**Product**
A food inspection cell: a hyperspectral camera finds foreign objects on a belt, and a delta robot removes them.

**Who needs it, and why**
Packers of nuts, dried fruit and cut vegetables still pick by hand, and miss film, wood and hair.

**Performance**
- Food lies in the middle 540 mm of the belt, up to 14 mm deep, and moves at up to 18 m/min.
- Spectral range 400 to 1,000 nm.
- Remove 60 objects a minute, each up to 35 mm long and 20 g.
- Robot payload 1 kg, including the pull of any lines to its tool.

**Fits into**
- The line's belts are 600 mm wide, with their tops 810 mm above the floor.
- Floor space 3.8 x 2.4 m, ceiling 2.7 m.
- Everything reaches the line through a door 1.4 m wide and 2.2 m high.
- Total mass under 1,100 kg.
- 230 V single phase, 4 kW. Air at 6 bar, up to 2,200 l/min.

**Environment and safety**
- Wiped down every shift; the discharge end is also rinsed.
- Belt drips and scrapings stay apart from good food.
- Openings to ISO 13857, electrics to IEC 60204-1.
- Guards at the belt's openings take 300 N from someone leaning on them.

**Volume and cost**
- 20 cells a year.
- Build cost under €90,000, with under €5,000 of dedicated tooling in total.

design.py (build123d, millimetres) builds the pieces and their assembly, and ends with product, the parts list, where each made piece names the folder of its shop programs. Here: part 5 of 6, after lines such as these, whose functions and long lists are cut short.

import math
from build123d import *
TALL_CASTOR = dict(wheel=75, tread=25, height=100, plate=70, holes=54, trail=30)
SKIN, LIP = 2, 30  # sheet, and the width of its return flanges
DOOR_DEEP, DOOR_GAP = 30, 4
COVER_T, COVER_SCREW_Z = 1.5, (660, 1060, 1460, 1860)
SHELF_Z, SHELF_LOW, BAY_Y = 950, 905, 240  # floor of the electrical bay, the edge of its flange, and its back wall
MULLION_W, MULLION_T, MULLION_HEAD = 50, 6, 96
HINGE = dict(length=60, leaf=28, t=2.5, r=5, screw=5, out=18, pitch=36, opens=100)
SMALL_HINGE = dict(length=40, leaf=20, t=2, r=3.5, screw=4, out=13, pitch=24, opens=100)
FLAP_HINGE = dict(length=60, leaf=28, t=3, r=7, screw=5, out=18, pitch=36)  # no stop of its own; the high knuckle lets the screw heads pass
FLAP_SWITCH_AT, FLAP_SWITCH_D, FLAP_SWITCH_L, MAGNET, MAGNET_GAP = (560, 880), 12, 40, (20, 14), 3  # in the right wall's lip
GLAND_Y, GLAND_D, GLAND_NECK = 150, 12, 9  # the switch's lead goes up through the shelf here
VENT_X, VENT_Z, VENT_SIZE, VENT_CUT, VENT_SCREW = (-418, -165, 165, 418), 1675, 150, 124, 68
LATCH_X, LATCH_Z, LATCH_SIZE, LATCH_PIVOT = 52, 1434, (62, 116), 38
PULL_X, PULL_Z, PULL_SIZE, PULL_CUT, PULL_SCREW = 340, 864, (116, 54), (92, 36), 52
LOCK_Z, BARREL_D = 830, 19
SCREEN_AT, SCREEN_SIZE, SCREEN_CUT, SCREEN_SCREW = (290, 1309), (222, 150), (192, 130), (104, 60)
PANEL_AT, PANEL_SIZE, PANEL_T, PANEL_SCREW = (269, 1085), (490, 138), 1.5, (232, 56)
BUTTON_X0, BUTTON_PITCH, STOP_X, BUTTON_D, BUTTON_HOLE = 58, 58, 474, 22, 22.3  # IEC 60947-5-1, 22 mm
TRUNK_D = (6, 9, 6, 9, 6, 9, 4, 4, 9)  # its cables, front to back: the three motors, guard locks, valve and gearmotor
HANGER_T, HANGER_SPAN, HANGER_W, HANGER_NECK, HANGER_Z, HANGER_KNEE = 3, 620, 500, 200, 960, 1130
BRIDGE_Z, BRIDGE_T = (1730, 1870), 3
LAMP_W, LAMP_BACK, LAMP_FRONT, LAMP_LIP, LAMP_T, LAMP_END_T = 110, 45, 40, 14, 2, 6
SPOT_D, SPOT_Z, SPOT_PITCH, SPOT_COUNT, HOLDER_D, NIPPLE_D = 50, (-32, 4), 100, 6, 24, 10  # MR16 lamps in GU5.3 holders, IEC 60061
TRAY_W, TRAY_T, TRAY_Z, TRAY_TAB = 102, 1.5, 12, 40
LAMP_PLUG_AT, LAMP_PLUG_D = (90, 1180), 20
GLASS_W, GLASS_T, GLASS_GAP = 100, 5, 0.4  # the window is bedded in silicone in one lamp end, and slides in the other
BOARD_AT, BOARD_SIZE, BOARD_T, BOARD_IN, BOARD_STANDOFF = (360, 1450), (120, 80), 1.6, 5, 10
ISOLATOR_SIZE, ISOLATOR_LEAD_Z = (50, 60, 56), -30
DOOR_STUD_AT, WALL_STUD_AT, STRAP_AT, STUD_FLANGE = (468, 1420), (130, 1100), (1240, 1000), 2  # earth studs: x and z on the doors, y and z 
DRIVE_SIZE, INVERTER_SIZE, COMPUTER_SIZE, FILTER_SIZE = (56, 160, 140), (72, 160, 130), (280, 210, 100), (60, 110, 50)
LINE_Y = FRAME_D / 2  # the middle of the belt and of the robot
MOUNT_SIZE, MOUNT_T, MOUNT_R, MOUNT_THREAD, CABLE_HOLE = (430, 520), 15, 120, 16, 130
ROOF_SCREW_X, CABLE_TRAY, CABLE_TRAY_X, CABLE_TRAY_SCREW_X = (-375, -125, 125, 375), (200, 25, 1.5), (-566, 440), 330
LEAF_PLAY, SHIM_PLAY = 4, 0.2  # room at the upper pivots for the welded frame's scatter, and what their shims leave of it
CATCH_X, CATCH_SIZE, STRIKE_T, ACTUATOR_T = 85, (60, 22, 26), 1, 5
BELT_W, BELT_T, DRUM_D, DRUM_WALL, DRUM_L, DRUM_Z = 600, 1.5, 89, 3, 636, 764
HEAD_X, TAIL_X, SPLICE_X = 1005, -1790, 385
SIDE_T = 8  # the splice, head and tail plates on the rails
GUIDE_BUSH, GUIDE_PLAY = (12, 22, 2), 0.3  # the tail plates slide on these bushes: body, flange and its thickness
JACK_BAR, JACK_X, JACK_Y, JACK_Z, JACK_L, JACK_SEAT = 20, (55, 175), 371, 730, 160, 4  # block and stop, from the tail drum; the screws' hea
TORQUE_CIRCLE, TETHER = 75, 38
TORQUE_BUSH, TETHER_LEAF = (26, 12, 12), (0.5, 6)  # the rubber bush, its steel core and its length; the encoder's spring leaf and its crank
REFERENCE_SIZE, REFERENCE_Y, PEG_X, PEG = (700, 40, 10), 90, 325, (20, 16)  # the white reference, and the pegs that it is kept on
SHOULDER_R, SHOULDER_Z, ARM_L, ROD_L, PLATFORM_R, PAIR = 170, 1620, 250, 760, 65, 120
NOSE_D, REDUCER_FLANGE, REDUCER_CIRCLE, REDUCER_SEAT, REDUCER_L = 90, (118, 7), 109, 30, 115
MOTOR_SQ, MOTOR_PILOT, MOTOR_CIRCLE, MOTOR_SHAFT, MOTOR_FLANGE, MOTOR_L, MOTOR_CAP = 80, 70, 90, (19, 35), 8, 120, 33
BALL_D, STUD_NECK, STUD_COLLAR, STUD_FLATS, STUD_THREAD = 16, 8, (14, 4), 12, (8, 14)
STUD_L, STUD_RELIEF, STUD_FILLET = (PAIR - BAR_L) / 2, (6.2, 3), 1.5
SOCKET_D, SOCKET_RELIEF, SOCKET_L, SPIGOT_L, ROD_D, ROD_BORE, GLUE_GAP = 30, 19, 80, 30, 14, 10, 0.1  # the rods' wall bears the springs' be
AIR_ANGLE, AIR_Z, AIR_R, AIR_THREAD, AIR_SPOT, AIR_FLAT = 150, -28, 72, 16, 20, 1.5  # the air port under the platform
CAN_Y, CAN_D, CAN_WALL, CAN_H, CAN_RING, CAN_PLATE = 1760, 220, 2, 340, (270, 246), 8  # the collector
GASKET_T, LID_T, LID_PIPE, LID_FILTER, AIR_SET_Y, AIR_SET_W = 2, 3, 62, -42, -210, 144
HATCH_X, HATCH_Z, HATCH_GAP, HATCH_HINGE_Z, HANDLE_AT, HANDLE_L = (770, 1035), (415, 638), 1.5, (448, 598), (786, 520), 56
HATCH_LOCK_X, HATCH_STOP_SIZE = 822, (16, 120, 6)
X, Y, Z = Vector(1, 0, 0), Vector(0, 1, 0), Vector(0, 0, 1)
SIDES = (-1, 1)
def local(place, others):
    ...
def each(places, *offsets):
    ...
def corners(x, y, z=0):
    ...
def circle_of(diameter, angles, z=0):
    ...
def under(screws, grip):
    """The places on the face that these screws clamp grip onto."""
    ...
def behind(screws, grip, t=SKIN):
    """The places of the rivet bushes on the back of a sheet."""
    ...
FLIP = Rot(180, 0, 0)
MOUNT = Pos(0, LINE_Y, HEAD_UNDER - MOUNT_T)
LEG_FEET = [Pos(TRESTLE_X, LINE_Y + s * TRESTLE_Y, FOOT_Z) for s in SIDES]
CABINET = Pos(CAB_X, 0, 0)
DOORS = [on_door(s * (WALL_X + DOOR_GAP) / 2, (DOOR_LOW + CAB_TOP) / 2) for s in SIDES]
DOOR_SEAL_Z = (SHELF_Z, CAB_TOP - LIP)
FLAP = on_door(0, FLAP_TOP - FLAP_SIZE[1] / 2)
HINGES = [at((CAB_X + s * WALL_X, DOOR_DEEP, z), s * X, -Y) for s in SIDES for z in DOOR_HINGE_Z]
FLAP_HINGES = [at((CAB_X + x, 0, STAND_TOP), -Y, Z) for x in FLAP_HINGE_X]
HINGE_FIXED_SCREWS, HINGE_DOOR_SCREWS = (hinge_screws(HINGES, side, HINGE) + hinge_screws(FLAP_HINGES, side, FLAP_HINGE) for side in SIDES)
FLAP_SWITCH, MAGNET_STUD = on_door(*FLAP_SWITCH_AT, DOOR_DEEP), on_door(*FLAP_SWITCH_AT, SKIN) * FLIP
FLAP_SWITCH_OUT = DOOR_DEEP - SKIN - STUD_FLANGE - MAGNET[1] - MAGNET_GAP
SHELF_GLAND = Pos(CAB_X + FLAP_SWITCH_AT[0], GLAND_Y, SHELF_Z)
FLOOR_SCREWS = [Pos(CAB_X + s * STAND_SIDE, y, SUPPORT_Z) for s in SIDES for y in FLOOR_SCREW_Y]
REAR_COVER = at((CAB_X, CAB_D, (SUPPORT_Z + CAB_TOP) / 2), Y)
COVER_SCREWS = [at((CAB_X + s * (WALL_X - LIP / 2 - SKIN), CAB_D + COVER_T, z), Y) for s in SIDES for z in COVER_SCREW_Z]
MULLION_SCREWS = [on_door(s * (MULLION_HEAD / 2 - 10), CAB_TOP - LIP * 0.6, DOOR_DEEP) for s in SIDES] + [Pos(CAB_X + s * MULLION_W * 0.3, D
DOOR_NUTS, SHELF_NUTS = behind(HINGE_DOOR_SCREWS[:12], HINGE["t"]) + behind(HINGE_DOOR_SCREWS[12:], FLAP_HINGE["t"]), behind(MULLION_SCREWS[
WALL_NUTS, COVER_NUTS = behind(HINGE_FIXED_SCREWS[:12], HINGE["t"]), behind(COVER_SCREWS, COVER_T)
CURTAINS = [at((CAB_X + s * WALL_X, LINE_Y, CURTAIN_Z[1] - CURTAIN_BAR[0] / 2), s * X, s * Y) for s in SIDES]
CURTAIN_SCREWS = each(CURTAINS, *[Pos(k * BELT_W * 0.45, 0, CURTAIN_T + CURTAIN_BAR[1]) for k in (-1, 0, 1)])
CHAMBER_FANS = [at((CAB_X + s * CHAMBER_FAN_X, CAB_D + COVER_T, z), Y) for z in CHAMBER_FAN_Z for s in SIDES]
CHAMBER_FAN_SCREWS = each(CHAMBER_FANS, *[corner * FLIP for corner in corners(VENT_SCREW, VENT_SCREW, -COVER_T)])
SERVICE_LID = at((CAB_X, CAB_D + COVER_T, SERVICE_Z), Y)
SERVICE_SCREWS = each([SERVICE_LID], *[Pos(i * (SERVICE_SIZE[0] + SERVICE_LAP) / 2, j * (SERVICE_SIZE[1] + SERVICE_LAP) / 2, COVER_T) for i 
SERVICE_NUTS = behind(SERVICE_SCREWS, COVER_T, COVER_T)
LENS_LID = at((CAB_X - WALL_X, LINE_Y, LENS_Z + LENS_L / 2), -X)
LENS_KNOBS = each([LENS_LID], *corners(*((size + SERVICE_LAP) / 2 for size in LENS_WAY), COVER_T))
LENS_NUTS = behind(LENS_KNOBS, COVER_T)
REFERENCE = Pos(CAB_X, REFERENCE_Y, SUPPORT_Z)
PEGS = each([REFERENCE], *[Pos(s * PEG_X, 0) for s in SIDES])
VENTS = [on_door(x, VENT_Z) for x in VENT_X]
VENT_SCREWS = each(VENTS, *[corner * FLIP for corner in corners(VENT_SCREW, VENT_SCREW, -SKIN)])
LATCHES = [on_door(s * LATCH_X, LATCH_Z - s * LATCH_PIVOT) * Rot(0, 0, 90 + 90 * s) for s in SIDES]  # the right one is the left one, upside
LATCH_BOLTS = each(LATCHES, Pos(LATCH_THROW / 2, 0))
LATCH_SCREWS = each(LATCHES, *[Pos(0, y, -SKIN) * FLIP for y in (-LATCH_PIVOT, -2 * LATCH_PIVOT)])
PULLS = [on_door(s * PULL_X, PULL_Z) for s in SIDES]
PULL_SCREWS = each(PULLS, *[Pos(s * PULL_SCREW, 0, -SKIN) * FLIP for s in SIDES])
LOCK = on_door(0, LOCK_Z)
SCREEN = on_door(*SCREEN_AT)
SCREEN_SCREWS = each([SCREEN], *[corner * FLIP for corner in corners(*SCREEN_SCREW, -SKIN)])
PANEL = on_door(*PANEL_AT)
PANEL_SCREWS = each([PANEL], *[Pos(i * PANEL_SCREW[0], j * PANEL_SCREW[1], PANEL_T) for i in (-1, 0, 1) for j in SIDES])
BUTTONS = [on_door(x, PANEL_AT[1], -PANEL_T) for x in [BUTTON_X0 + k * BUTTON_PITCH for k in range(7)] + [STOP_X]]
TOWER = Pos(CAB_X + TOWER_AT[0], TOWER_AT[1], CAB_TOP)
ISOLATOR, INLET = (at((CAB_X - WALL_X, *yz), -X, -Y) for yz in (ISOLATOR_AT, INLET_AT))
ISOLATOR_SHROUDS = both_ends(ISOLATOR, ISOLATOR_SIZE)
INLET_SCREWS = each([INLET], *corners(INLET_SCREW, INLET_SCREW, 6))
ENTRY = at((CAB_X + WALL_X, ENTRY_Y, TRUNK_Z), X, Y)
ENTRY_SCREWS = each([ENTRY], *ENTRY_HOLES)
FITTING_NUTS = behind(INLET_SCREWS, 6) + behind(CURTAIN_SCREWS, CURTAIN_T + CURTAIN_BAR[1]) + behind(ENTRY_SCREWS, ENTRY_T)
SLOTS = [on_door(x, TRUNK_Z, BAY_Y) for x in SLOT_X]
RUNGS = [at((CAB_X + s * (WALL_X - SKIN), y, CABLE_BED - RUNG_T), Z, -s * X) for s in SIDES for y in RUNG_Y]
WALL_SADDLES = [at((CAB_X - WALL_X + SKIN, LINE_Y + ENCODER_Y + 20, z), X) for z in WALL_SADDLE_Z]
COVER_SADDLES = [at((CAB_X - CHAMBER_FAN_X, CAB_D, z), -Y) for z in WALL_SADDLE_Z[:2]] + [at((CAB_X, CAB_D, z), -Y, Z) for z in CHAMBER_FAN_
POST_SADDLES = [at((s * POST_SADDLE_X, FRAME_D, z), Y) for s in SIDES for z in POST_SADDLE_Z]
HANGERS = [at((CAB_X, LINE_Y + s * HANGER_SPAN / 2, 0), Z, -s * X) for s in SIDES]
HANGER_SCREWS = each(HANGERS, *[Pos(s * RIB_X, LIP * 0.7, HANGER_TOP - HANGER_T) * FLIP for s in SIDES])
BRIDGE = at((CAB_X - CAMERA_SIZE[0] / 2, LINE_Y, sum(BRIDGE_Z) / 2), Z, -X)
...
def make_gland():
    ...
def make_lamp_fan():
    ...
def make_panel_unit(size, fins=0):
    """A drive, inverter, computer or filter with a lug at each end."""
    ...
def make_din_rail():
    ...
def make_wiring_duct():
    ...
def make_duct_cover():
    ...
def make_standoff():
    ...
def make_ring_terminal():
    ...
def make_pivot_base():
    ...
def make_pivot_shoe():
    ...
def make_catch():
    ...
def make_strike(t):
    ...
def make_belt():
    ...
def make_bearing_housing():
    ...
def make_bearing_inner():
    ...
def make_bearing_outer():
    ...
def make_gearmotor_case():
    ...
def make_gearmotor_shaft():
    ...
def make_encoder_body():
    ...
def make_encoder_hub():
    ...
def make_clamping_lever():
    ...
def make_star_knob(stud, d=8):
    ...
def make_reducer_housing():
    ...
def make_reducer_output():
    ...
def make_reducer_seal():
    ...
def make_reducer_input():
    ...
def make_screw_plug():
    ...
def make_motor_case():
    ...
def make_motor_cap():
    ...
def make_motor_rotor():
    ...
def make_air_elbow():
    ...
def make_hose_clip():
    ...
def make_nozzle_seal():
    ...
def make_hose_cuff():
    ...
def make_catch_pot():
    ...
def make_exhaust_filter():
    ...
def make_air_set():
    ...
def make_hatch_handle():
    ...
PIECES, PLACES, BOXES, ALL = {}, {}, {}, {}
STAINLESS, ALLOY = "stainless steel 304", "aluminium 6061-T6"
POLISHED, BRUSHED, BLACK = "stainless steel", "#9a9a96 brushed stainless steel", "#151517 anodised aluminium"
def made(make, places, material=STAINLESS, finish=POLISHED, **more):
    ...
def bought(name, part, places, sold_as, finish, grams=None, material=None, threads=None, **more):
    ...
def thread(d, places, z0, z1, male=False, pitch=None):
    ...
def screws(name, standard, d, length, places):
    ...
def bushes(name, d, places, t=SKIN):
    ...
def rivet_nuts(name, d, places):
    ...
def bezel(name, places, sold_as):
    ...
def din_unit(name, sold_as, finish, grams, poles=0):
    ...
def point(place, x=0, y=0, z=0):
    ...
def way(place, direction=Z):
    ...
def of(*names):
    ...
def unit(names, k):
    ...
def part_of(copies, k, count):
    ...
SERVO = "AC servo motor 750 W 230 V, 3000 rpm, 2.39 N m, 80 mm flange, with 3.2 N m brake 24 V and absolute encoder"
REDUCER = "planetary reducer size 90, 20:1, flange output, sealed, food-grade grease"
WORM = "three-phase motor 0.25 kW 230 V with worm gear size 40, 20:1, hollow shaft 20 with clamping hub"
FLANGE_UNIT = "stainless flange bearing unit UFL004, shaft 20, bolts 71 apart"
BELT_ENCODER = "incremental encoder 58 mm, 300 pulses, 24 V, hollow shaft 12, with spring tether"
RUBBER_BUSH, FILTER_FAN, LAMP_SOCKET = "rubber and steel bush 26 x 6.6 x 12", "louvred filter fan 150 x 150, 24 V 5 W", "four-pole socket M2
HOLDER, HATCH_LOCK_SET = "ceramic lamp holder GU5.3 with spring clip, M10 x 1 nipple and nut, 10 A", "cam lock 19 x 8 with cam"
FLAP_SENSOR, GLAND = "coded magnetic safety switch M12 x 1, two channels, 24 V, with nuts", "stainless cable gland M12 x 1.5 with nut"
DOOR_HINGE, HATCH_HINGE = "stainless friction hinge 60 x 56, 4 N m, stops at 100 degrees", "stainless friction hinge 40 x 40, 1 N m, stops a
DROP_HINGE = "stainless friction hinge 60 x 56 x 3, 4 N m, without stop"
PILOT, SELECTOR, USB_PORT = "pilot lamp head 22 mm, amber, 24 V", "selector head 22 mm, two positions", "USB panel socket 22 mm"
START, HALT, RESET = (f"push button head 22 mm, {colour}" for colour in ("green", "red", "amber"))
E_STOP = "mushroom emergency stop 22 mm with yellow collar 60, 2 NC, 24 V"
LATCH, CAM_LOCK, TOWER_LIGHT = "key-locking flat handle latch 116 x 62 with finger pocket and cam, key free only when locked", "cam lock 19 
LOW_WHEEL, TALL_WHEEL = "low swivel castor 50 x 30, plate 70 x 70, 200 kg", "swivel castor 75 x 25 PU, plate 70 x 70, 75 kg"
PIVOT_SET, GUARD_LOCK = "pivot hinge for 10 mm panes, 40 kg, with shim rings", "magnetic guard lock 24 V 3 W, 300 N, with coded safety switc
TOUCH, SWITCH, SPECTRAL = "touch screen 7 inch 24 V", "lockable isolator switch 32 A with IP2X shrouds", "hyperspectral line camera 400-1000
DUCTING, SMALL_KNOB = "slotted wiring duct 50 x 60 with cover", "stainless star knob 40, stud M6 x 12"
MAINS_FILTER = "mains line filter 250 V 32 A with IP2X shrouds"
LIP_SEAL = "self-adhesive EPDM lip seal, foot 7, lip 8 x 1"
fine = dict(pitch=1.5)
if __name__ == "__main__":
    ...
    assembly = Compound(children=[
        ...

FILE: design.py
        *rivet_nuts("Rib nut", 6, under(HANGER_SCREWS, HANGER_T)),  # Rib nut
        *made(make_cable_rung, RUNGS),  # Cable rung
        *bought("Cable saddle", make_cable_saddle(), WALL_SADDLES + COVER_SADDLES + POST_SADDLES, "stainless weld-on cable tie saddle 25 x 20", POLISHED, 14, STAINLESS),  # Cable saddle
        *made(make_plate_boss, PLATE_BOSSES),  # Plate boss
        *screws("Floor screw", "flanged", 6, 16, FLOOR_SCREWS),  # Floor screw
        *made(make_rear_cover, REAR_COVER, finish=BRUSHED),  # Rear cover
        *screws("Cover screw", "flanged", 5, 8, COVER_SCREWS),  # Cover screw
        *bought("Chamber fan", make_filter_fan(), CHAMBER_FANS, FILTER_FAN, "#b5b1a8 plastic", 420, "ABS", thread(4, corners(VENT_SCREW, VENT_SCREW), 0, 9)),  # Chamber fan
        *screws("Chamber fan screw", "ISO7380", 4, 8, CHAMBER_FAN_SCREWS),  # Chamber fan screw
        *made(make_service_lid, SERVICE_LID, finish=BRUSHED),  # Service lid
        *screws("Service screw", "flanged", 5, 8, SERVICE_SCREWS),  # Service screw
        *bushes("Service nut", 5, SERVICE_NUTS, COVER_T),  # Service nut
        *made(make_lens_lid, LENS_LID, finish=BRUSHED),  # Lens lid
        *bought("Lens lid knob", make_star_knob(12, 6), LENS_KNOBS, SMALL_KNOB, POLISHED, 85, STAINLESS, thread(6, [Pos()], 0, -12, True)),  # Lens lid knob
        *bushes("Lens lid nut", 6, LENS_NUTS),  # Lens lid nut
        *bushes("Cover nut", 5, COVER_NUTS),  # Cover nut
        *bushes("Wall nut", 5, WALL_NUTS),  # Wall nut
        *bushes("Shelf nut", 5, SHELF_NUTS),  # Shelf nut
        *bushes("Door nut", 5, DOOR_NUTS),  # Door nut
        *bushes("Fitting nut", 4, FITTING_NUTS),  # Fitting nut
        *bushes("Panel nut", 4, behind(PANEL_SCREWS, PANEL_T)),  # Panel nut
        *made(make_mullion, CABINET),  # Mullion
        *screws("Mullion screw", "ISO7380", 5, 8, MULLION_SCREWS[:2]),  # Mullion screw
        *screws("Shelf screw", "ISO7380", 5, 12, MULLION_SCREWS[2:]),  # Shelf screw
        *bought("Door seal", make_box(MULLION_W - 10, (DOOR_DEEP - 1, DOOR_DEEP + SKIN), DOOR_SEAL_Z), CABINET, "self-adhesive EPDM foam strip 40 x 3", "black rubber", 18, "foam"),  # Door seal
        *made(make_left_door, DOORS[0], finish=BRUSHED),  # Left door
        *made(make_right_door, DOORS[1], finish=BRUSHED),  # Right door
        *bought("Left gasket", make_door_gasket(-1), CABINET, LIP_SEAL, "black rubber", 40, "rubber EPDM"),  # Left gasket
        *bought("Right gasket", make_door_gasket(1), CABINET, LIP_SEAL, "black rubber", 40, "rubber EPDM"),  # Right gasket
        *made(make_flap, FLAP, finish=BRUSHED),  # Flap
        *bought("Hinge fixed leaf", make_hinge_leaf(HINGE, -1), HINGES, DOOR_HINGE, POLISHED, 55, STAINLESS),  # Hinge fixed leaf
        *bought("Hinge moving leaf", make_hinge_leaf(HINGE, 1), HINGES, DOOR_HINGE, POLISHED, 40, STAINLESS),  # Hinge moving leaf
        *bought("Flap fixed leaf", make_hinge_leaf(FLAP_HINGE, -1), FLAP_HINGES, DROP_HINGE, POLISHED, 85, STAINLESS),  # Flap fixed leaf
        *bought("Flap moving leaf", make_hinge_leaf(FLAP_HINGE, 1), FLAP_HINGES, DROP_HINGE, POLISHED, 50, STAINLESS),  # Flap moving leaf
        *bought("Flap switch", make_flap_switch(), FLAP_SWITCH, FLAP_SENSOR, "red plastic", 25, "PBT-GF30", thread(FLAP_SWITCH_D, [Pos()], FLAP_SWITCH_OUT, FLAP_SWITCH_OUT - FLAP_SWITCH_L, True, 1)),  # Flap switch
        *bought("Switch nut", make_panel_nut(FLAP_SWITCH_D, 17, 6), each([FLAP_SWITCH], Pos(), Pos(0, 0, -SKIN) * FLIP), FLAP_SENSOR, "black plastic", 1, "PA6", thread(FLAP_SWITCH_D, [Pos()], 0, 6, pitch=1)),  # Switch nut
        *bought("Magnet stud", make_earth_stud(), MAGNET_STUD, "stainless weld stud M5 x 10, flange 14", POLISHED, 4, STAINLESS, thread(5, [Pos()], STUD_FLANGE, STUD_FLANGE + 10, True)),  # Magnet stud
        *bought("Flap magnet", make_flap_magnet(), MAGNET_STUD, "coded magnet 20 x 14 with M5 thread", "red plastic", 12, "PBT-GF30", thread(5, [Pos()], STUD_FLANGE, STUD_FLANGE + 11)),  # Flap magnet
        *bought("Shelf gland", make_gland(), SHELF_GLAND, GLAND, POLISHED, 20, STAINLESS, thread(GLAND_D, [Pos()], 0, -GLAND_NECK, True, **fine)),  # Shelf gland
        *bought("Gland nut", make_panel_nut(GLAND_D, 17, -SKIN), SHELF_GLAND, GLAND, POLISHED, 6, STAINLESS, thread(GLAND_D, [Pos()], -SKIN, -SKIN - 6, **fine)),  # Gland nut
        *screws("Hinge frame screw", "ISO7380", 5, 8, HINGE_FIXED_SCREWS[:12]),  # Hinge frame screw
        *screws("Hinge rail screw", "ISO7380", 5, 16, HINGE_FIXED_SCREWS[12:]),  # Hinge rail screw
        *screws("Hinge door screw", "ISO7380", 5, 8, HINGE_DOOR_SCREWS),  # Hinge door screw
        *bought("Filter fan", make_filter_fan(), VENTS, FILTER_FAN, "#b5b1a8 plastic", 420, "ABS", thread(4, corners(VENT_SCREW, VENT_SCREW), 0, 9)),  # Filter fan
        *screws("Vent screw", "ISO7380", 4, 8, VENT_SCREWS),  # Vent screw
        *bought("Latch body", make_latch_body(), LATCHES, LATCH, "chrome", 190, "zinc", thread(4, [Pos(0, -k * LATCH_PIVOT) for k in (1, 2)], 0, 7), inside="black plastic"),  # Latch body
        *bought("Latch handle", make_latch_handle(), LATCHES, LATCH, "chrome", 130, "zinc", thread(4, [Pos(0, 0, -LATCH_CAM_Y)], -CAM_T, 6)),  # Latch handle
        *bought("Latch plug", make_latch_plug(), LATCHES, LATCH, "chrome", 10, "zinc"),  # Latch plug
        *bought("Latch bolt", make_latch_bolt(), LATCH_BOLTS, LATCH, POLISHED, 3, STAINLESS),  # Latch bolt
        *bought("Latch cam", make_cam(LATCH_X - 10, LATCH_CAM_Y), LATCHES, LATCH, POLISHED, 28, STAINLESS),  # Latch cam
        *screws("Latch screw", "ISO7380", 4, 8, LATCH_SCREWS),  # Latch screw
        *bought("Lock body", make_lock_body(LOCK_CAM_Y), LOCK, CAM_LOCK, "chrome", 45, "zinc", thread(BARREL_D, [Pos()], 0, -20, True, 1)),  # Lock body
        *bought("Lock nut", make_panel_nut(BARREL_D, 24, -SKIN), LOCK, CAM_LOCK, POLISHED, 9, STAINLESS, thread(BARREL_D, [Pos()], -SKIN, -SKIN - 6, pitch=1)),  # Lock nut
        *bought("Lock plug", make_lock_plug(LOCK_CAM_Y), LOCK, CAM_LOCK, "chrome", 25, "zinc", thread(4, [Pos(0, 0, -LOCK_CAM_Y)], -CAM_T, 6)),  # Lock plug
        *bought("Lock cam", make_cam(SHELF_LOW + LIP / 2 - LOCK_Z, LOCK_CAM_Y), LOCK * Rot(0, 0, 90), CAM_LOCK, POLISHED, 44, STAINLESS),  # Lock cam
        *screws("Cam screw", "flanged", 4, 8, each(LATCHES, Pos(0, 0, -LATCH_CAM_Y - CAM_T) * FLIP) + [LOCK * Pos(0, 0, -LOCK_CAM_Y - CAM_T) * FLIP]),  # Cam screw
        *bought("Recessed pull", make_recessed_pull(), PULLS, "recessed pull 116 x 54", "chrome", 150, "zinc", thread(4, [Pos(s * PULL_SCREW, 0) for s in SIDES], 0, 7), inside="black plastic"),  # Recessed pull
        *screws("Pull screw", "ISO7380", 4, 8, PULL_SCREWS),  # Pull screw
        *bought("Screen case", make_screen_case(), SCREEN, TOUCH, "black plastic", 700, "ABS", thread(4, corners(*SCREEN_SCREW), 0, 7)),  # Screen case
        *bought("Screen glass", make_box(156, 92, (6, 7.5)), SCREEN, TOUCH, "#1a222c plastic", 55, "glass"),  # Screen glass
        *screws("Screen screw", "ISO7380", 4, 8, SCREEN_SCREWS),  # Screen screw
        *made(make_button_plate, PANEL),  # Button plate
        *screws("Panel screw", "ISO7380", 4, 8, PANEL_SCREWS),  # Panel screw
        *bezel("Lamp bezel", BUTTONS[:2], PILOT),  # Lamp bezel
        *bezel("Selector bezel", BUTTONS[2], SELECTOR),  # Selector bezel
        *bezel("Start bezel", BUTTONS[3], START),  # Start bezel
        *bezel("Halt bezel", BUTTONS[4], HALT),  # Halt bezel
        *bezel("Reset bezel", BUTTONS[5], RESET),  # Reset bezel
        *bought("Amber lamp", make_cap(28, 9, 20, 8), BUTTONS[:2], PILOT, "#c9803a plastic", 5, "PC"),  # Amber lamp
        *bought("Selector knob", make_selector_knob(), BUTTONS[2], SELECTOR, "black plastic", 5, "PA6"),  # Selector knob
        *bought("Start button", make_cap(22, 9, 12, 1), BUTTONS[3], START, "#1f5a45 plastic", 2, "PA6"),  # Start button
        *bought("Halt button", make_cap(22, 9, 12, 1), BUTTONS[4], HALT, "#6a1c2a plastic", 2, "PA6"),  # Halt button
        *bought("Reset button", make_cap(22, 9, 12, 1), BUTTONS[5], RESET, "#c9803a plastic", 2, "PA6"),  # Reset button
        *bought("Usb socket", make_usb_insert(), BUTTONS[6], USB_PORT, "black plastic", 14, "PA6", thread(BUTTON_D, [Pos()], 0, -16, True, **fine)),  # Usb socket
        *bought("Contact block", make_contact_block(), BUTTONS[:7], "terminal and contact block for 22 mm heads, 24 V", "grey plastic", 35, "PA6", thread(BUTTON_D, [Pos()], -PANEL_T - SKIN, -18, **fine)),  # Contact block
        *bought("Emergency stop collar", make_bezel(60, 3), BUTTONS[7], E_STOP, "yellow plastic", 18, "PA6", thread(BUTTON_D, [Pos()], 0, -16, True, **fine)),  # Emergency stop collar
        *bought("Emergency stop head", make_stop_head(), BUTTONS[7], E_STOP, "red plastic", 16, "PA6"),  # Emergency stop head
        *bought("Emergency stop contacts", make_contact_block(), BUTTONS[7], E_STOP, "grey plastic", 35, "PA6", thread(BUTTON_D, [Pos()], -PANEL_T - SKIN, -18, **fine)),  # Emergency stop contacts
        *bought("Tower pole", make_tower_pole(), TOWER, TOWER_LIGHT, "#d0d0d0 plastic", 330, "ABS", thread(BUTTON_D, [Pos()], 0, -12, True, **fine)),  # Tower pole
        *bought("Green tier", make_tower_lens(0), TOWER, TOWER_LIGHT, "#1e8a70 plastic", 40, "PC"),  # Green tier
        *bought("Amber tier", make_tower_lens(1), TOWER, TOWER_LIGHT, "#b87818 plastic", 40, "PC"),  # Amber tier
        *bought("Red tier", make_tower_lens(2), TOWER, TOWER_LIGHT, "#9a1c1c plastic", 40, "PC"),  # Red tier
        *bought("Tower nut", make_panel_nut(BUTTON_D, 30, -SKIN), TOWER, TOWER_LIGHT, POLISHED, 18, STAINLESS, thread(BUTTON_D, [Pos()], -SKIN, -SKIN - 6, **fine)),  # Tower nut
        *bought("Isolator handle", make_isolator_handle(), ISOLATOR, SWITCH, "red plastic", 60, "PA6", thread(BUTTON_D, [Pos()], 0, -16, True, **fine)),  # Isolator handle
        *bought("Isolator switch", make_contact_block(SKIN, ISOLATOR_SIZE[:2], ISOLATOR_SIZE[2]), ISOLATOR, SWITCH, "grey plastic", 160, "PA6", thread(BUTTON_D, [Pos()], -SKIN, -18, **fine)),  # Isolator switch
        *bought("Isolator shroud", make_isolator_shroud(), ISOLATOR_SHROUDS, SWITCH, "yellow plastic", 10, "PC V0"),  # Isolator shroud
        *bought("Mains inlet", make_mains_inlet(), INLET, "CEE panel inlet 230 V 32 A, 2P + E", "blue plastic", 170, "PA6"),  # Mains inlet
        *screws("Inlet screw", "ISO7380", 4, 12, INLET_SCREWS),  # Inlet screw
        *bought("Cable entry", make_cable_entry(TRUNK_D), ENTRY, "cable entry frame with strain relief, 9 ways", "black plastic", 70, "PA6"),  # Cable entry
        *screws("Entry screw", "ISO7380", 4, 16, ENTRY_SCREWS),  # Entry screw
        *bought("Slot grommet", make_slot_grommet(), SLOTS, "edge grommet strip for 2 mm sheet", "black rubber", 20, "rubber EPDM"),  # Slot grommet
        *made(make_layer_gate, CURTAINS[0]),  # Layer gate
        *made(make_curtain, CURTAINS[1], "silicone", "black rubber"),  # Curtain
        *made(make_curtain_bar, CURTAINS),  # Curtain bar
        *screws("Curtain screw", "ISO7380", 4, 10, CURTAIN_SCREWS),  # Curtain screw

        *made(make_lamp_hanger, HANGERS, "aluminium 5052-H32", BLACK),  # Lamp hanger
        *screws("Hanger screw", "ISO4762", 6, 16, HANGER_SCREWS),  # Hanger screw
        *made(make_camera_bridge, BRIDGE, "aluminium 5052-H32", BLACK),  # Camera bridge
        *bushes("Bridge nut", 6, behind(BRIDGE_SCREWS, HANGER_T, BRIDGE_T), BRIDGE_T),  # Bridge nut
        *screws("Bridge screw", "ISO4017", 6, 10, BRIDGE_SCREWS),  # Bridge screw
        *bought("Camera", make_camera(), CAMERA, SPECTRAL, "#e06a20 paint", 1300, ALLOY, thread(4, local(CAMERA, CAMERA_SCREWS), -BRIDGE_T, -BRIDGE_T - 9)),  # Camera
        *bought("Camera lens", make_lens(), CAMERA, SPECTRAL, BLACK, 180, ALLOY),  # Camera lens
        *screws("Camera screw", "flanged", 4, 10, CAMERA_SCREWS),  # Camera screw
        *made(make_lamp_housing, LAMPS, "aluminium 5052-H32", "aluminium"),  # Lamp housing
        *made(make_lamp_tray, LAMPS, "aluminium 5052-H32", "aluminium"),  # Lamp tray
        *made(make_lamp_end, LAMP_ENDS, "aluminium 5052-H32", "aluminium"),  # Lamp end
        *bought("Halogen spot", make_spot_lamp(), SPOTS, "halogen reflector lamp MR16 GU5.3 24 V 50 W, 36 degrees, aluminium reflector", "chrome", 28, "glass"),  # Halogen spot
        *bought("Spot holder", make_spot_holder(), SPOTS, HOLDER, "white plastic", 18, "ceramic", thread(NIPPLE_D, [Pos()], TRAY_Z, TRAY_Z + 10, True, 1)),  # Spot holder
        *bought("Holder nut", make_panel_nut(NIPPLE_D, 14, TRAY_Z + TRAY_T + 6), SPOTS, HOLDER, "brass", 4, "brass C360", thread(NIPPLE_D, [Pos()], TRAY_Z + TRAY_T, TRAY_Z + TRAY_T + 6, pitch=1)),  # Holder nut
        *bought("Tray knob", make_star_knob(12, 6), TRAY_KNOBS, SMALL_KNOB, POLISHED, 85, STAINLESS, thread(6, [Pos()], 0, -12, True)),  # Tray knob
        *bought("Lamp socket", make_lamp_socket(), LAMP_PLUGS, LAMP_SOCKET, "chrome", 60, "zinc", thread(LAMP_PLUG_D, [Pos()], 0, -18, True, **fine)),  # Lamp socket
        *bought("Socket nut", make_panel_nut(LAMP_PLUG_D, 24, -HANGER_T), LAMP_PLUGS, LAMP_SOCKET, "chrome", 8, "brass C360", thread(LAMP_PLUG_D, [Pos()], -HANGER_T, -HANGER_T - 6, **fine)),  # Socket nut
        *bought("Lamp cut-out", make_cut_out(), CUT_OUTS, "bimetal thermal cut-out 110 C, opens when hot, 10 A, stud M4", "black plastic", 7, "PBT-GF30", thread(4, [Pos()], 0, -6, True)),  # Lamp cut-out
        *bought("Lamp window", make_box(GLASS_W, 2 * HANGER_OUT, (GLASS_SILL, GLASS_SILL + GLASS_T)), LAMPS, "borosilicate pane 626 x 100 x 5", "clear", 700, "glass"),  # Lamp window
        *bought("Lamp fan", make_lamp_fan(), LAMP_FANS, "axial fan 60 x 60 x 15, 24 V 2 W", "black plastic", 45, "PBT-GF30"),  # Lamp fan
        *bushes("Fan nut", 4, LAMP_NUTS, LAMP_T),  # Fan nut
        *screws("Fan screw", "ISO7380", 4, 20, LAMP_FAN_SCREWS),  # Fan screw
        *screws("Lamp screw", "ISO4017", 6, 10, LAMP_SCREWS),  # Lamp screw

        *made(make_backplate, BACKPLATE, "aluminium 5052-H32", "aluminium"),  # Backplate

        *screws("Plate screw", "ISO4017", 8, 16, PLATE_SCREWS),  # Plate screw
        *bought("Servo drive", make_panel_unit(DRIVE_SIZE), DRIVES, "servo drive 750 W 230 V, 4.4 A, 14 A peak, EtherCAT, safe torque off, with braking resistor", "dark grey plastic", 1300, "PC-ABS"),  # Servo drive
        *bought("Inverter", make_panel_unit(INVERTER_SIZE), INVERTER, "frequency inverter 0.4 kW 230 V, safe torque off", "dark grey plastic", 1100, "PC-ABS"),  # Inverter
        *bought("Computer", make_panel_unit(COMPUTER_SIZE, 16), COMPUTER, "industrial computer with graphics processor, 24 V 150 W", BLACK, 5500, ALLOY),  # Computer
        *bought("Line filter", make_panel_unit(FILTER_SIZE), LINE_FILTER, MAINS_FILTER, "zinc steel", 600, "steel DC01"),  # Line filter
        *bought("Filter shroud", make_filter_shroud(), FILTER_SHROUDS, MAINS_FILTER, "grey plastic", 8, "PC V0"),  # Filter shroud
        *screws("Unit screw", "ISO7380", 5, 10, UNIT_SCREWS),  # Unit screw
        *bought("Wiring duct", make_wiring_duct(), DUCTS, DUCTING, "grey plastic", 330, "PVC"),  # Wiring duct
        *bought("Duct cover", make_duct_cover(), DUCTS, DUCTING, "grey plastic", 120, "PVC"),  # Duct cover
        *screws("Duct screw", "ISO7380", 5, 8, DUCT_SCREWS),  # Duct screw
        *bought("Din rail", make_din_rail(), DIN_RAILS, "DIN rail EN 60715 35 x 7.5", "zinc steel", 250, "steel DC01"),  # Din rail
        *screws("Din screw", "ISO7380", 5, 8, DIN_SCREWS),  # Din screw
        *din_unit("Control supply", "DIN rail power supply 230 V to 24 V 20 A", "aluminium", 1300),  # Control supply
        *din_unit("Lamp supply", "DIN rail power supply 230 V to 24 V 40 A", "aluminium", 2400),  # Lamp supply
        *din_unit("Camera supply", "DIN rail power supply 230 V to 12 V 5 A", "blue plastic", 330),  # Camera supply
        *din_unit("Motion controller", "robot and logic controller 24 V with inputs and outputs, EtherCAT", "dark grey plastic", 900, 5),  # Motion controller
        *din_unit("Safety relay", "configurable two-channel safety relay 24 V with guard locking and delayed outputs, manual reset", "yellow plastic", 300),  # Safety relay
        *din_unit("Contactor", "contactor 25 A, coil 24 V", "grey plastic", 480),  # Contactor
        *din_unit("Breaker", "two-pole circuit breaker 230 V C 6 A", "white plastic", 230, 2),  # Breaker
        *din_unit("Drive breaker", "two-pole circuit breaker 230 V C 16 A", "white plastic", 230, 2),  # Drive breaker
        *din_unit("Lamp breaker", "one-pole circuit breaker 60 V DC, C 10 A", "white plastic", 115),  # Lamp breaker
        *din_unit("Lamp contactor", "two-pole installation contactor 20 A, coil 24 V", "grey plastic", 130),  # Lamp contactor
        *din_unit("Branch breaker", "four-channel electronic circuit breaker 24 V, 1 to 10 A", "grey plastic", 120, 4),  # Branch breaker
        *din_unit("Terminal row", "row of 38 two-level DIN rail terminals 6 mm2", "grey plastic", 900, 38),  # Terminal row
        *bought("Earth terminal", make_ring_terminal(), EARTH_TERMINAL, "ring terminal M5, 6 mm2", "brass", 3, "copper"),  # Earth terminal
        *bought("Earth washer", make_sleeve(10, 5.3, 0, 0.6), EARTH_TERMINAL, "toothed lock washer DIN 6798 A 5.3", "zinc steel", 0.3, "spring steel"),  # Earth washer
        *screws("Earth screw", "ISO7380", 5, 8, EARTH_SCREW),  # Earth screw
        *bought("Earth stud", make_earth_stud(), EARTH_STUDS, "stainless earthing weld stud M5 x 10, flange 14", POLISHED, 4, STAINLESS, thread(5, [Pos()], STUD_FLANGE, STUD_FLANGE + 10, True)),  # Earth stud
        *bought("Stud terminal", make_ring_terminal(), STUD_TERMINALS, "ring terminal M5, 6 mm2", "brass", 3, "copper"),  # Stud terminal
        *bought("Stud washer", make_sleeve(10, 5.3, 0, 0.6), STUD_TERMINALS, "toothed lock washer DIN 6798 A 5.3 A2", POLISHED, 0.3, STAINLESS),  # Stud washer
        *bought("Stud nut", make_nut(5), each(STUD_TERMINALS, Pos(0, 0, 0.6)), "ISO4032 M5", POLISHED, None, STAINLESS),  # Stud nut
        *bought("Standoff", make_standoff(), STANDOFFS, "hexagon standoff M3 x 10, male and female", "brass", 2, "brass C360", thread(3, [Pos()], 0, -6, True) + thread(3, [Pos()], BOARD_STANDOFF, BOARD_STANDOFF - 7)),  # Standoff
        *made(make_interface_board, BOARD, "FR4", "green plastic"),  # Interface board
        *screws("Board screw", "ISO4762", 3, 6, each([BOARD * Pos(0, 0, BOARD_T)], *BOARD_HOLES)),  # Board screw

        *made(make_side_pane, SIDE_PANES, "PC", "clear"),  # Side pane
        *made(make_lower_side_pane, SIDE_PANES, "PC", "clear"),  # Lower side pane
        *made(make_roof_pane, ROOF_PANE, "PC", "clear"),  # Roof pane
        *made(make_cable_tray, TRAY_FLOOR),  # Cable tray
        *bushes("Cable tray nut", 4, CABLE_TRAY_NUTS, CABLE_TRAY[2]),  # Cable tray nut
        *screws("Cable tray screw", "flanged", 4, 12, CABLE_TRAY_SCREWS),  # Cable tray screw
        *bought("Roof entry", make_cable_entry(TRUNK_D[:7]), ROOF_ENTRY, "cable entry frame with strain relief, 9 ways, two of them blind", "black plastic", 70, "PA6"),  # Roof entry
        *screws("Roof entry screw", "ISO7380", 4, 25, ROOF_ENTRY_SCREWS),  # Roof entry screw
        *bought("Mount grommet", make_flanged_sleeve(CABLE_HOLE + 0.4, CABLE_HOLE - 8, MOUNT_T - 1, CABLE_HOLE + 12, 3), MOUNT * Pos(0, 0, 1), "rubber edge sleeve for a 130 hole", "black rubber", 36, "rubber EPDM"),  # Mount grommet
        *made(make_guard_tunnel, TUNNELS),  # Guard tunnel
        *screws("Tunnel screw", "flanged", 5, 8, TUNNEL_SCREWS),  # Tunnel screw
        *made(make_rear_pane, REAR_PANE, "PC", "clear"),  # Rear pane
        *screws("Pane screw", "flanged", 5, 16, PANE_SCREWS),  # Pane screw
        *made(make_clear_leaf, STILES, "PC", "clear"),  # Clear leaf
        *made(make_leaf_stile, STILES),  # Leaf stile
        *screws("Leaf screw", "flanged", 5, 16, LEAF_SCREWS),  # Leaf screw
        *made(make_stile, REAR_STILES),  # Stile
        *screws("Stile screw", "flanged", 5, 12, STILE_SCREWS),  # Stile screw
        *bought("Pivot base", make_pivot_base(), PIVOTS, PIVOT_SET, POLISHED, 200, STAINLESS),  # Pivot base
        *bought("Pivot shoe", make_pivot_shoe(), SHOES, PIVOT_SET, POLISHED, 90, STAINLESS),  # Pivot shoe
        *bought("Pivot shim", make_sleeve(16, 10.1, PIVOT_TOP, PIVOT_TOP + LEAF_PLAY - SHIM_PLAY), PIVOTS[1::2], PIVOT_SET, POLISHED, 4, STAINLESS),  # Pivot shim
        *screws("Shoe screw", "ISO7380", 5, 20, SHOE_SCREWS),  # Shoe screw
        *screws("Pivot screw", "ISO7380", 5, 16, PIVOT_SCREWS),  # Pivot screw
        *bought("Catch", make_catch(), CATCHES[0::2], "magnetic touch latch 10 N, push to open, 40 mm throw", "grey plastic", 60, "PA6"),  # Catch
        *bought("Safety catch", make_catch(), CATCHES[1::2], GUARD_LOCK, "grey plastic", 160, "PA6"),  # Safety catch
        *bought("Strike", make_strike(STRIKE_T), STRIKES[0::2], "stainless strike clip for 10 mm panes", POLISHED, 20, "stainless steel 430"),  # Strike
        *bought("Lock actuator", make_strike(ACTUATOR_T), STRIKES[1::2], "coded armature for the guard lock, on a clip for 10 mm panes", POLISHED, 50, "stainless steel 430"),  # Lock actuator
        *screws("Catch screw", "ISO7380", 5, 16, CATCH_SCREWS),  # Catch screw

        *made(make_trestle_leg, TRESTLE_LEGS),  # Trestle leg
        *made(make_trestle_beam, TRESTLE_BEAMS[0]),  # Trestle beam
        *made(make_trestle_brace, TRESTLE_BEAMS[1]),  # Trestle brace
        *made(make_leg_cap, LEG_CAPS),  # Leg cap
        *made(make_leg_plate, LEG_FEET),  # Leg plate
        *made(make_cart_dock, DOCKS),  # Cart dock
        *made(make_long_rail, RAILS),  # Long rail
        *made(make_short_rail, RAILS),  # Short rail
        *made(make_long_bed, LONG_BEDS),  # Long bed
        *made(make_short_bed, CONVEYOR),  # Short bed
        *screws("Bed screw", "ISO7380", 5, 12, BED_SCREWS),  # Bed screw
        *bushes("Bed nut", 5, BED_NUTS),  # Bed nut
        *made(make_cross_tie, TIES),  # Cross tie
        *screws("Tie screw", "ISO4762", 8, 20, TIE_SCREWS),  # Tie screw
        *bought("Clamping lever", make_clamping_lever(), LEVER, "clamping lever 63, stud M8 x 20", "dark grey plastic", 80, "zinc", thread(8, [Pos()], 0, -20, True)),  # Clamping lever
        *bought("Rail knob", make_star_knob(20), KNOB, "stainless star knob 40, stud M8 x 20", POLISHED, 90, STAINLESS, thread(8, [Pos()], 0, -20, True)),  # Rail knob
        *made(make_splice_plate, SIDE_PLATES),  # Splice plate
        *screws("Splice screw", "ISO4762", 6, 16, SPLICE_SCREWS),  # Splice screw
        *made(make_head_plate, SIDE_PLATES),  # Head plate
        *screws("Head screw", "ISO4762", 6, 16, HEAD_SCREWS),  # Head screw
        *made(make_tail_plate, TAIL_PLATES),  # Tail plate
        *bought("Tail bush", make_flanged_sleeve(GUIDE_BUSH[0], 8.4, SIDE_T + GUIDE_PLAY, *GUIDE_BUSH[1:]), TAIL_BUSHES, "stainless flanged spacer bush 12 x 8.4 x 8.3, flange 22", POLISHED, 9, STAINLESS),  # Tail bush
        *screws("Tail screw", "ISO4762", 8, 20, TAIL_SCREWS),  # Tail screw
        *made(make_jack_block, JACK_BLOCKS),  # Jack block
        *made(make_jack_stop, JACK_STOPS),  # Jack stop
        *screws("Take-up screw", "ISO4017", 8, JACK_L, JACK_SCREWS),  # Take-up screw
        *bought("Take-up nut", make_nut(8), JACK_NUTS, "ISO4032 M8", POLISHED, None, STAINLESS),  # Take-up nut
        *made(make_head_nip_guard, NIP_GUARDS[:2], "acetal (POM)", "white plastic"),  # Head nip guard
        *made(make_tail_nip_guard, NIP_GUARDS[2:], "acetal (POM)", "white plastic"),  # Tail nip guard
        *made(make_nip_filler, FILLERS, "acetal (POM)", "white plastic"),  # Nip filler
        *screws("Nip screw", "ISO7380", 5, 20, NIP_SCREWS[:7] + NIP_SCREWS[9:10]),  # Nip screw
        *screws("Filler screw", "ISO7380", 5, 35, FILLER_SCREWS),  # Filler screw
        *made(make_drum_shell, DRUMS),  # Drum shell
        *made(make_drum_end, DRUM_ENDS),  # Drum end
        *made(make_drive_shaft, SHAFTS[0]),  # Drive shaft
        *made(make_tail_shaft, SHAFTS[1]),  # Tail shaft
        *bought("Belt", make_belt(), Pos((HEAD_X + TAIL_X) / 2, LINE_Y, DRUM_Z), "endless food-grade polyurethane flat belt 600 x 5855 x 1.5", "#e4e6e4 rubber", 6000, "TPU"),  # Belt
        *bought("Bearing housing", make_bearing_housing(), BEARINGS, FLANGE_UNIT, POLISHED, 200, STAINLESS),  # Bearing housing
        *bought("Bearing outer ring", make_bearing_outer(), BEARINGS, FLANGE_UNIT, "bright steel", 50, "stainless steel 420"),  # Bearing outer ring
        *bought("Bearing inner ring", make_bearing_inner(), BEARINGS, FLANGE_UNIT, "bright steel", 80, "stainless steel 420", thread(5, local(BEARINGS[0], GRUBS[:1]), 0, -5)),  # Bearing inner ring
        *screws("Bearing screw", "ISO4762", 8, 20, BEARING_SCREWS),  # Bearing screw
        *bought("Grub screw", make_grub(), GRUBS, "ISO4026 M5x5", POLISHED, None, STAINLESS),  # Grub screw
        *bought("Gearmotor", make_gearmotor_case(), GEARMOTOR, WORM, "#c8c8c8 paint", 7000, "aluminium A380", thread(6, circle_of(TORQUE_CIRCLE, (45, 135, 225, 315)), 0, 14)),  # Gearmotor
        *bought("Gearmotor output", make_gearmotor_shaft(), GEARMOTOR, WORM, "bright steel", 1300, "steel C45", thread(5, local(GEARMOTOR, GRUBS[4:5]), 0, -5) + thread(8, [GEAR_CLAMP], -8.75, -28)),  # Gearmotor output
        *screws("Drum clamp screw", "ISO4762", 8, 25, GEARMOTOR * GEAR_CLAMP),  # Drum clamp screw
        *made(make_torque_arm, TORQUE_ARM),  # Torque arm
        *screws("Torque screw", "ISO4762", 6, 16, TORQUE_SCREWS),  # Torque screw
        *bought("Torque sleeve", make_sleeve(24, 6.6, 0, TORQUE_GAP), TORQUE_POST, "stainless spacer sleeve 24 x 6.6 x 34", POLISHED, 112, STAINLESS),  # Torque sleeve
        *bought("Torque bush", make_sleeve(TORQUE_BUSH[0] + 0.4, TORQUE_BUSH[1], 2, TORQUE_BUSH[2] - 0.5), TORQUE_EYE, RUBBER_BUSH, "black rubber", 5, "rubber NBR"),  # Torque bush
        *bought("Torque bush core", make_sleeve(TORQUE_BUSH[1], 6.6, 0, TORQUE_BUSH[2]), TORQUE_EYE, RUBBER_BUSH, POLISHED, 7, STAINLESS),  # Torque bush core
        *screws("Torque post screw", "ISO4762", 6, 60, TORQUE_EYE * Pos(0, 0, TORQUE_BUSH[2])),  # Torque post screw
        *bought("Belt encoder", make_encoder_body(), ENCODER, BELT_ENCODER, BLACK, 220, ALLOY),  # Belt encoder
        *bought("Belt encoder hub", make_encoder_hub(), ENCODER, BELT_ENCODER, POLISHED, 60, STAINLESS, thread(5, local(ENCODER, GRUBS[5:]), 0, -5)),  # Belt encoder hub
        *bought("Tether sleeve", make_sleeve(8, 4.3, 0, TETHER_GAP), TETHER_POST, "stainless spacer sleeve 8 x 4.3 x 38", POLISHED, 10, STAINLESS),  # Tether sleeve
        *screws("Tether screw", "ISO4762", 4, 45, TETHER_POST * Pos(0, 0, TETHER_GAP + TETHER_LEAF[0])),  # Tether screw
        *made(make_scraper_bar, SCRAPER),  # Scraper bar
        *made(make_scraper_blade, BLADE, "acetal (POM)", "blue plastic"),  # Scraper blade
        *screws("Blade screw", "flanged", 5, 12, BLADE_SCREWS),  # Blade screw
        *screws("Scraper screw", "ISO4762", 8, 20, SCRAPER_SCREWS),  # Scraper screw
        *made(make_rail_bracket, BRACKETS),  # Rail bracket
        *screws("Bracket foot screw", "flanged", 6, 20, BRACKET_FOOT_SCREWS),  # Bracket foot screw
        *screws("Bracket rail screw", "flanged", 6, 12, BRACKET_RAIL_SCREWS),  # Bracket rail screw
        *made(make_white_reference, REFERENCE, "PTFE", "white plastic"),  # White reference
        *bought("Reference peg", make_cap(PEG[0], 0, PEG[1], 1), PEGS, "stainless weld pin 20 x 16", POLISHED, 40, STAINLESS),  # Reference peg

        *made(make_robot_base, ROBOT_BASE, ALLOY, BLACK),  # Robot base
        *screws("Mount screw", "ISO4762", MOUNT_THREAD, 40, MOUNT_SCREWS),  # Mount screw
        *made(make_drive_bracket, CHEEKS, ALLOY, BLACK),  # Drive bracket
        *bought("Bracket dowel", make_dowel(), CHEEK_DOWELS, "ISO2338 6x16", POLISHED),  # Bracket dowel
        *screws("Base screw", "ISO4762", 8, 30, CHEEK_SCREWS),  # Base screw
        *made(make_arm_stop, SHOULDERS, ALLOY, BLACK),  # Arm stop
        *screws("Arm stop screw", "ISO4762", 6, 45, ARM_STOP_SCREWS),  # Arm stop screw
        *made(make_tie_plate, TIE_PLATE, ALLOY, BLACK),  # Tie plate
        *screws("Tie plate screw", "ISO4762", 6, 20, TIE_PLATE_SCREWS),  # Tie plate screw
        *bought("Reducer housing", make_reducer_housing(), SHOULDERS, REDUCER, "#55555a paint", 2100, "alloy steel 42CrMo4", thread(6, MOTOR_HOLES, -REDUCER_L, 15 - REDUCER_L) + thread(12, [HUB_PLUG], 0, -14, pitch=1.5)),  # Reducer housing
        *bought("Reducer seal", make_reducer_seal(), SHOULDERS, REDUCER, "black rubber", 20, "rubber NBR"),  # Reducer seal
        *bought("Reducer bearing", make_sleeve(78, 60, -10, 0), each(SHOULDERS, Pos(0, 0, -16), Pos(0, 0, -34)), REDUCER, "bright steel", 105, "bearing steel 100Cr6"),  # Reducer bearing
        *bought("Reducer output", make_reducer_output(), SHOULDERS, REDUCER, "bright steel", 1200, "alloy steel 42CrMo4", thread(6, OUTPUT_HOLES, 0, -12)),  # Reducer output
        *bought("Reducer clamping hub", make_reducer_input(), SHOULDERS, REDUCER, "bright steel", 220, "alloy steel 42CrMo4", thread(5, [HUB_SCREW], -4.75, -15)),  # Reducer clamping hub
        *screws("Hub screw", "ISO4762", 5, 12, each(SHOULDERS, HUB_SCREW)),  # Hub screw
        *bought("Reducer plug", make_screw_plug(), each(SHOULDERS, HUB_PLUG), "stainless screw plug DIN 908 M12 x 1.5", POLISHED, 11, STAINLESS, thread(12, [Pos()], 0, -8, True, 1.5)),  # Reducer plug
        *screws("Reducer screw", "ISO4762", 5, 20, REDUCER_SCREWS),  # Reducer screw
        *bought("Motor case", make_motor_case(), MOTORS, SERVO, "black paint", 700, ALLOY),  # Motor case
        *bought("Motor cap", make_motor_cap(), MOTORS, SERVO, "black plastic", 70, "PA6-GF30"),  # Motor cap
        *bought("Motor stator", make_sleeve(70, 43, -18, -80), MOTORS, SERVO, "copper", 1000, "electrical steel M270-35A"),  # Motor stator
        *bought("Motor brake", make_sleeve(70, 25.5, -85, -111), MOTORS, SERVO, "blackened steel", 550, "steel C45"),  # Motor brake
        *bought("Motor front bearing", make_sleeve(42, 20, 0, -12), MOTORS, SERVO, "bright steel", 69, "bearing steel 100Cr6"),  # Motor front bearing
        *bought("Motor rear bearing", make_sleeve(32, 20, -111, -118), MOTORS, SERVO, "bright steel", 18, "bearing steel 100Cr6"),  # Motor rear bearing
        *bought("Motor encoder", make_sleeve(44, 9.2, -MOTOR_L, -MOTOR_L - 22), MOTORS, SERVO, "green plastic", 50, "PA6-GF30"),  # Motor encoder
        *bought("Motor rotor", make_motor_rotor(), MOTORS, SERVO, "bright steel", 800, "steel C45"),  # Motor rotor
        *screws("Motor screw", "ISO4762", 6, 20, MOTOR_SCREWS),  # Motor screw
        *made(make_upper_arm, SHOULDERS, ALLOY, BLACK),  # Upper arm
        *bought("Arm dowel", make_diamond_pin(), ARM_DOWELS, "hardened stainless diamond locating pin, head 6 g6 x 8, collar 8 x 1.5, shank 6 r6 x 5", POLISHED, None, "stainless steel 420"),  # Arm dowel
        *screws("Arm screw, thread lock", "ISO4762", 6, 20, ARM_SCREWS),  # Arm screw, thread lock
        *made(make_elbow_bar, ELBOWS, ALLOY, BLACK),  # Elbow bar
        *made(make_ball_stud, STUDS, "stainless steel 316", threads=thread(STUD_THREAD[0], [Pos()], -STUD_RELIEF[1], -STUD_THREAD[1], True)),  # Ball stud
        *bought("Rod tube", make_sleeve(ROD_D, ROD_BORE, SOCKET_L, ROD_L - SOCKET_L), RODS, "carbon fibre tube 14 x 10, cut to 600", "black plastic", 72, "carbon fibre"),  # Rod tube
        *made(make_rod_socket, SOCKETS, ALLOY, BLACK),  # Rod socket
        *made(make_ball_cup, CUPS, "acetal (POM)", "black plastic"),  # Ball cup
        *made(make_spring_pin, SPRING_PINS, "stainless steel 303"),  # Spring pin
        *made(make_rod_spring, SPRINGS),  # Rod spring
        *made(make_rod_bridge, ROD_BRIDGE, "acetal (POM)", "black plastic"),  # Rod bridge
        *made(make_platform, PLATFORM, ALLOY, BLACK),  # Platform
        *made(make_venturi_body, PLATFORM, ALLOY, "aluminium"),  # Venturi body
        *made(make_nozzle, PLATFORM, ALLOY, "aluminium"),  # Nozzle
        *bought("Nozzle seal", make_nozzle_seal(), PLATFORM * Pos(0, 0, SEAL_Z), "O-ring 56.8 x 2 EPDM", "black rubber", 1, "rubber EPDM"),  # Nozzle seal
        *screws("Nozzle screw", "ISO4762", 4, 55, NOZZLE_SCREWS),  # Nozzle screw
        *bought("Air elbow", make_air_elbow(), AIR_PORT, "swivel push-in elbow M16 x 1.5 for 12 mm tube", "chrome", 55, "brass CW617N", thread(AIR_THREAD, [Pos()], 0, -9, True, **fine)),  # Air elbow

        *bought("Hose cuff", make_hose_cuff(), CUFFS, "polyurethane suction hose cuff 51 with worm clip", "#9aa5b0 plastic", 70, "TPU"),  # Hose cuff
        *bought("Hose clip", make_hose_clip(), HOSE_CLIP, "swivel hose clip 60 on a tube clamp 14", "black plastic", 18, "PA6"),  # Hose clip
        *made(make_suction_elbow, ELBOW_PIPES),  # Suction elbow
        *made(make_pipe_flange, PIPE_PLATE),  # Pipe flange

        *screws("Pipe screw", "flanged", 5, 12, PIPE_SCREWS),  # Pipe screw
        *made(make_collector_base, CAN),  # Collector base
        *made(make_collector_can, CAN),  # Collector can
        *bought("Collector pot", make_catch_pot(), CAN * Pos(0, 0, CAN_PLATE), "stainless pail 200 x 300 with bail", POLISHED, 1700, STAINLESS),  # Collector pot
        *made(make_collector_rim, CAN_TOP),  # Collector rim
        *made(make_lid_gasket, CAN_TOP * Pos(0, 0, CAN_PLATE), "silicone", "white rubber"),  # Lid gasket
        *made(make_collector_lid, LID),  # Collector lid
        *bought("Lid knob", make_star_knob(15), LID_KNOBS, "star knob 40, stud M8 x 15", "black plastic", 30, "PA6", thread(8, [Pos()], 0, -15, True)),  # Lid knob
        *bought("Exhaust filter", make_exhaust_filter(), EXHAUST, "exhaust filter cartridge 96 x 180, neck M64 x 2, with nut", "white plastic", 250, "PP", thread(64, [Pos()], 0, -16, True, 2)),  # Exhaust filter
        *bought("Filter nut", make_panel_nut(64, 75, -LID_T), EXHAUST, "exhaust filter cartridge 96 x 180, neck M64 x 2, with nut", "white plastic", 12, "PP", thread(64, [Pos()], -LID_T, -LID_T - 6, pitch=2)),  # Filter nut
        *screws("Collector screw", "ISO4762", 6, 20, CAN_SCREWS),  # Collector screw
        *bought("Air set", make_air_set(), AIR_SET, "filter regulator G1/2 with solenoid valve 24 V 5 W, 3000 l/min", "grey paint", 1300, "aluminium A380"),  # Air set
        *screws("Air set screw", "ISO7380", 5, 10, AIR_SET_SCREWS),  # Air set screw

        *made(make_cart_long_rail, END_LONG_RAILS),  # Cart long rail
        *made(make_cart_short_rail, END_SHORT_RAILS),  # Cart short rail
        *made(make_castor_pad, END_PADS),  # Castor pad
        *made(make_deck, DECK, finish=BRUSHED),  # Deck
        *made(make_box_front, END_UNIT),  # Box front
        *made(make_box_rear, END_UNIT),  # Box rear
        *made(make_box_left, END_UNIT),  # Box left
        *made(make_box_right, END_UNIT),  # Box right
        *made(make_chute, CHUTE),  # Chute
        *made(make_discharge_slide, END_UNIT),  # Discharge slide
        *made(make_hood_side, HOOD_SIDES),  # Hood side
        *made(make_hood, END_UNIT),  # Hood
        *made(make_hatch_stop, HATCH_STOP),  # Hatch stop
        *made(make_hatch, HATCH),  # Hatch
        *bought("Hatch fixed leaf", make_hinge_leaf(SMALL_HINGE, -1), HATCH_HINGES, HATCH_HINGE, POLISHED, 20, STAINLESS),  # Hatch fixed leaf
        *bought("Hatch moving leaf", make_hinge_leaf(SMALL_HINGE, 1), HATCH_HINGES, HATCH_HINGE, POLISHED, 14, STAINLESS),  # Hatch moving leaf
        *screws("Hatch frame screw", "ISO7380", 4, 8, HATCH_FIXED_SCREWS),  # Hatch frame screw
        *bushes("Box nut", 4, behind(HATCH_FIXED_SCREWS, SMALL_HINGE["t"])),  # Box nut
        *bushes("Hatch nut", 4, behind(HATCH_DOOR_SCREWS, SMALL_HINGE["t"])),  # Hatch nut
        *screws("Hatch door screw", "ISO7380", 4, 8, HATCH_DOOR_SCREWS),  # Hatch door screw
        *bought("Hatch handle", make_hatch_handle(), HANDLE, "bow handle 60, M4", "chrome", 60, "zinc", thread(4, [Pos(0, s * (HANDLE_L / 2 - 5)) for s in SIDES], 0, 8)),  # Hatch handle
        *screws("Handle screw", "ISO7380", 4, 8, HANDLE_SCREWS),  # Handle screw
        *bought("Hatch lock body", make_lock_body(HATCH_CAM_Y), HATCH_LOCK, HATCH_LOCK_SET, "chrome", 16, "zinc", thread(BARREL_D, [Pos()], 0, -SKIN - 6, True, 1)),  # Hatch lock body
        *bought("Hatch lock nut", make_panel_nut(BARREL_D, 24, -SKIN), HATCH_LOCK, HATCH_LOCK_SET, POLISHED, 9, STAINLESS, thread(BARREL_D, [Pos()], -SKIN, -SKIN - 6, pitch=1)),  # Hatch lock nut
        *bought("Hatch lock plug", make_lock_plug(HATCH_CAM_Y), HATCH_LOCK, HATCH_LOCK_SET, "chrome", 12, "zinc", thread(4, [Pos(0, 0, -HATCH_CAM_Y)], -CAM_T, 6)),  # Hatch lock plug
        *bought("Hatch lock cam", make_cam(HATCH_LOCK_X - HATCH_X[0], HATCH_CAM_Y), HATCH_LOCK * Rot(0, 0, 180), HATCH_LOCK_SET, POLISHED, 28, STAINLESS),  # Hatch lock cam
        *screws("Hatch cam screw", "flanged", 4, 8, HATCH_LOCK * Pos(0, 0, -HATCH_CAM_Y - CAM_T) * FLIP),  # Hatch cam screw
        *bought("Cart castor fork", make_castor_fork(TALL_CASTOR), END_CASTORS, TALL_WHEEL, POLISHED, 330, STAINLESS),  # Cart castor fork
        *bought("Cart castor wheel", make_castor_wheel(TALL_CASTOR), END_CASTORS, TALL_WHEEL, "black plastic", 110, "TPU"),  # Cart castor wheel
        *screws("Cart castor screw", "ISO4762", 6, 10, END_CASTOR_SCREWS),  # Cart castor screw
        *screws("Dock screw", "flanged", 6, 20, DOCK_SCREWS),  # Dock screw
    ])

    # ------------------------------------------------------------ What moves

    ARM_SCREW = "Arm screw, thread lock"
    REDUCER_PARTS = ("Reducer housing", "Reducer seal", "Reducer output", "Reducer clamping hub")
    MOTOR_PARTS = ("Motor case", "Motor cap", "Motor stator", "Motor brake", "Motor front bearing", "Motor rear bearing", "Motor encoder", "Motor rotor")
    BUTTON_CAPS = of("Amber lamp", "Selector knob", "Start button", "Halt button", "Reset button")
    BEZELS = of("Lamp bezel", "Selector bezel", "Start bezel", "Halt bezel", "Reset bezel")
    HANDS, GASKETS = ("left", "right"), of("Left gasket", "Right gasket")
    EARTHING = ("Earth stud", "Stud terminal", "Stud washer", "Stud nut")

    def share(name, k, count):
        return part_of(ALL[name], k, count)

    def door_parts(k):
        return [*share("Filter fan", k, 2), *share("Vent screw", k, 2), ALL["Latch body"][k], *share("Latch screw", k, 2), *share("Hinge moving leaf", k, 2), *share("Hinge door screw", k, 3), *share("Door nut", k, 3), *unit(EARTHING, k), GASKETS[k]]

    bodies = {
        "frame": [],
        **{f"arm {k + 1}": [*unit(("Upper arm", "Reducer output", "Arm dowel", "Elbow bar"), k), *share(ARM_SCREW, k, 3), *share("Ball stud", k, 6)] for k in range(3)},
        **{f"rotor {k + 1}": unit(("Motor rotor", "Reducer clamping hub", "Hub screw"), k) for k in range(3)},
        **{f"rod {k + 1}": [ALL["Rod tube"][k], *(copy for name in ("Rod socket", "Ball cup", "Spring pin") for copy in share(name, k, 6)), *ALL["Hose clip"][k:k + 1]] for k in range(6)},
        "rod bridge": ALL["Rod bridge"],
        "platform": [*of("Platform", "Venturi body", "Nozzle", "Nozzle seal", "Nozzle screw", "Air elbow"), *ALL["Ball stud"][6:], "Hose cuff-1"],
        "head drum": ["Drum shell-1", *share("Drum end", 0, 2), *share("Bearing inner ring", 0, 2), *of("Drive shaft", "Drum clamp screw", "Gearmotor output"), "Grub screw-1", "Grub screw-2", "Grub screw-5"],
        "tail drum": ["Drum shell-2", *share("Drum end", 1, 2), *share("Bearing inner ring", 1, 2), *of("Tail shaft", "Belt encoder hub"), "Grub screw-3", "Grub screw-4", "Grub screw-6"],
        "left door": ["Left door-1", *door_parts(0)],
        "right door": ["Right door-1", *door_parts(1), *BEZELS, *BUTTON_CAPS, *of("Usb socket", "Screen case", "Screen glass", "Screen screw", "Button plate", "Panel screw", "Panel nut", "Contact block", "Emergency stop collar", "Emergency stop head", "Emergency stop contacts")],
        "flap": [*of("Flap", "Recessed pull", "Pull screw", "Lock body", "Lock nut", "Flap moving leaf", "Magnet stud", "Flap magnet"), *share("Hinge door screw", 2, 3), *share("Door nut", 2, 3)],
        **{f"{hand} latch": unit(("Latch handle", "Latch cam", "Cam screw"), k) for k, hand in enumerate(HANDS)},
        **{f"{hand} {body}": [ALL[name][k]] for body, name in (("key", "Latch plug"), ("bolt", "Latch bolt")) for k, hand in enumerate(HANDS)},
        "flap lock": [*of("Lock plug", "Lock cam"), "Cam screw-3"],
        **{f"{hand} leaf": [*unit(("Clear leaf", "Leaf stile", "Strike", "Lock actuator"), k), *(copy for name in ("Leaf screw", "Pivot shoe", "Shoe screw") for copy in share(name, k, 2))] for k, hand in enumerate(HANDS)},
        "hatch": of("Hatch", "Hatch moving leaf", "Hatch door screw", "Hatch nut", "Hatch handle", "Handle screw", "Hatch lock body", "Hatch lock nut"),
        "hatch lock": of("Hatch lock plug", "Hatch lock cam", "Hatch cam screw"),
    }

    def hinge(name, on, moves, place, axis=Z, z=0, **more):
        return {"name": name, "type": "hinge", "on": on, "moves": moves, "at": point(place, z=z), "axis": way(place, axis), **more}
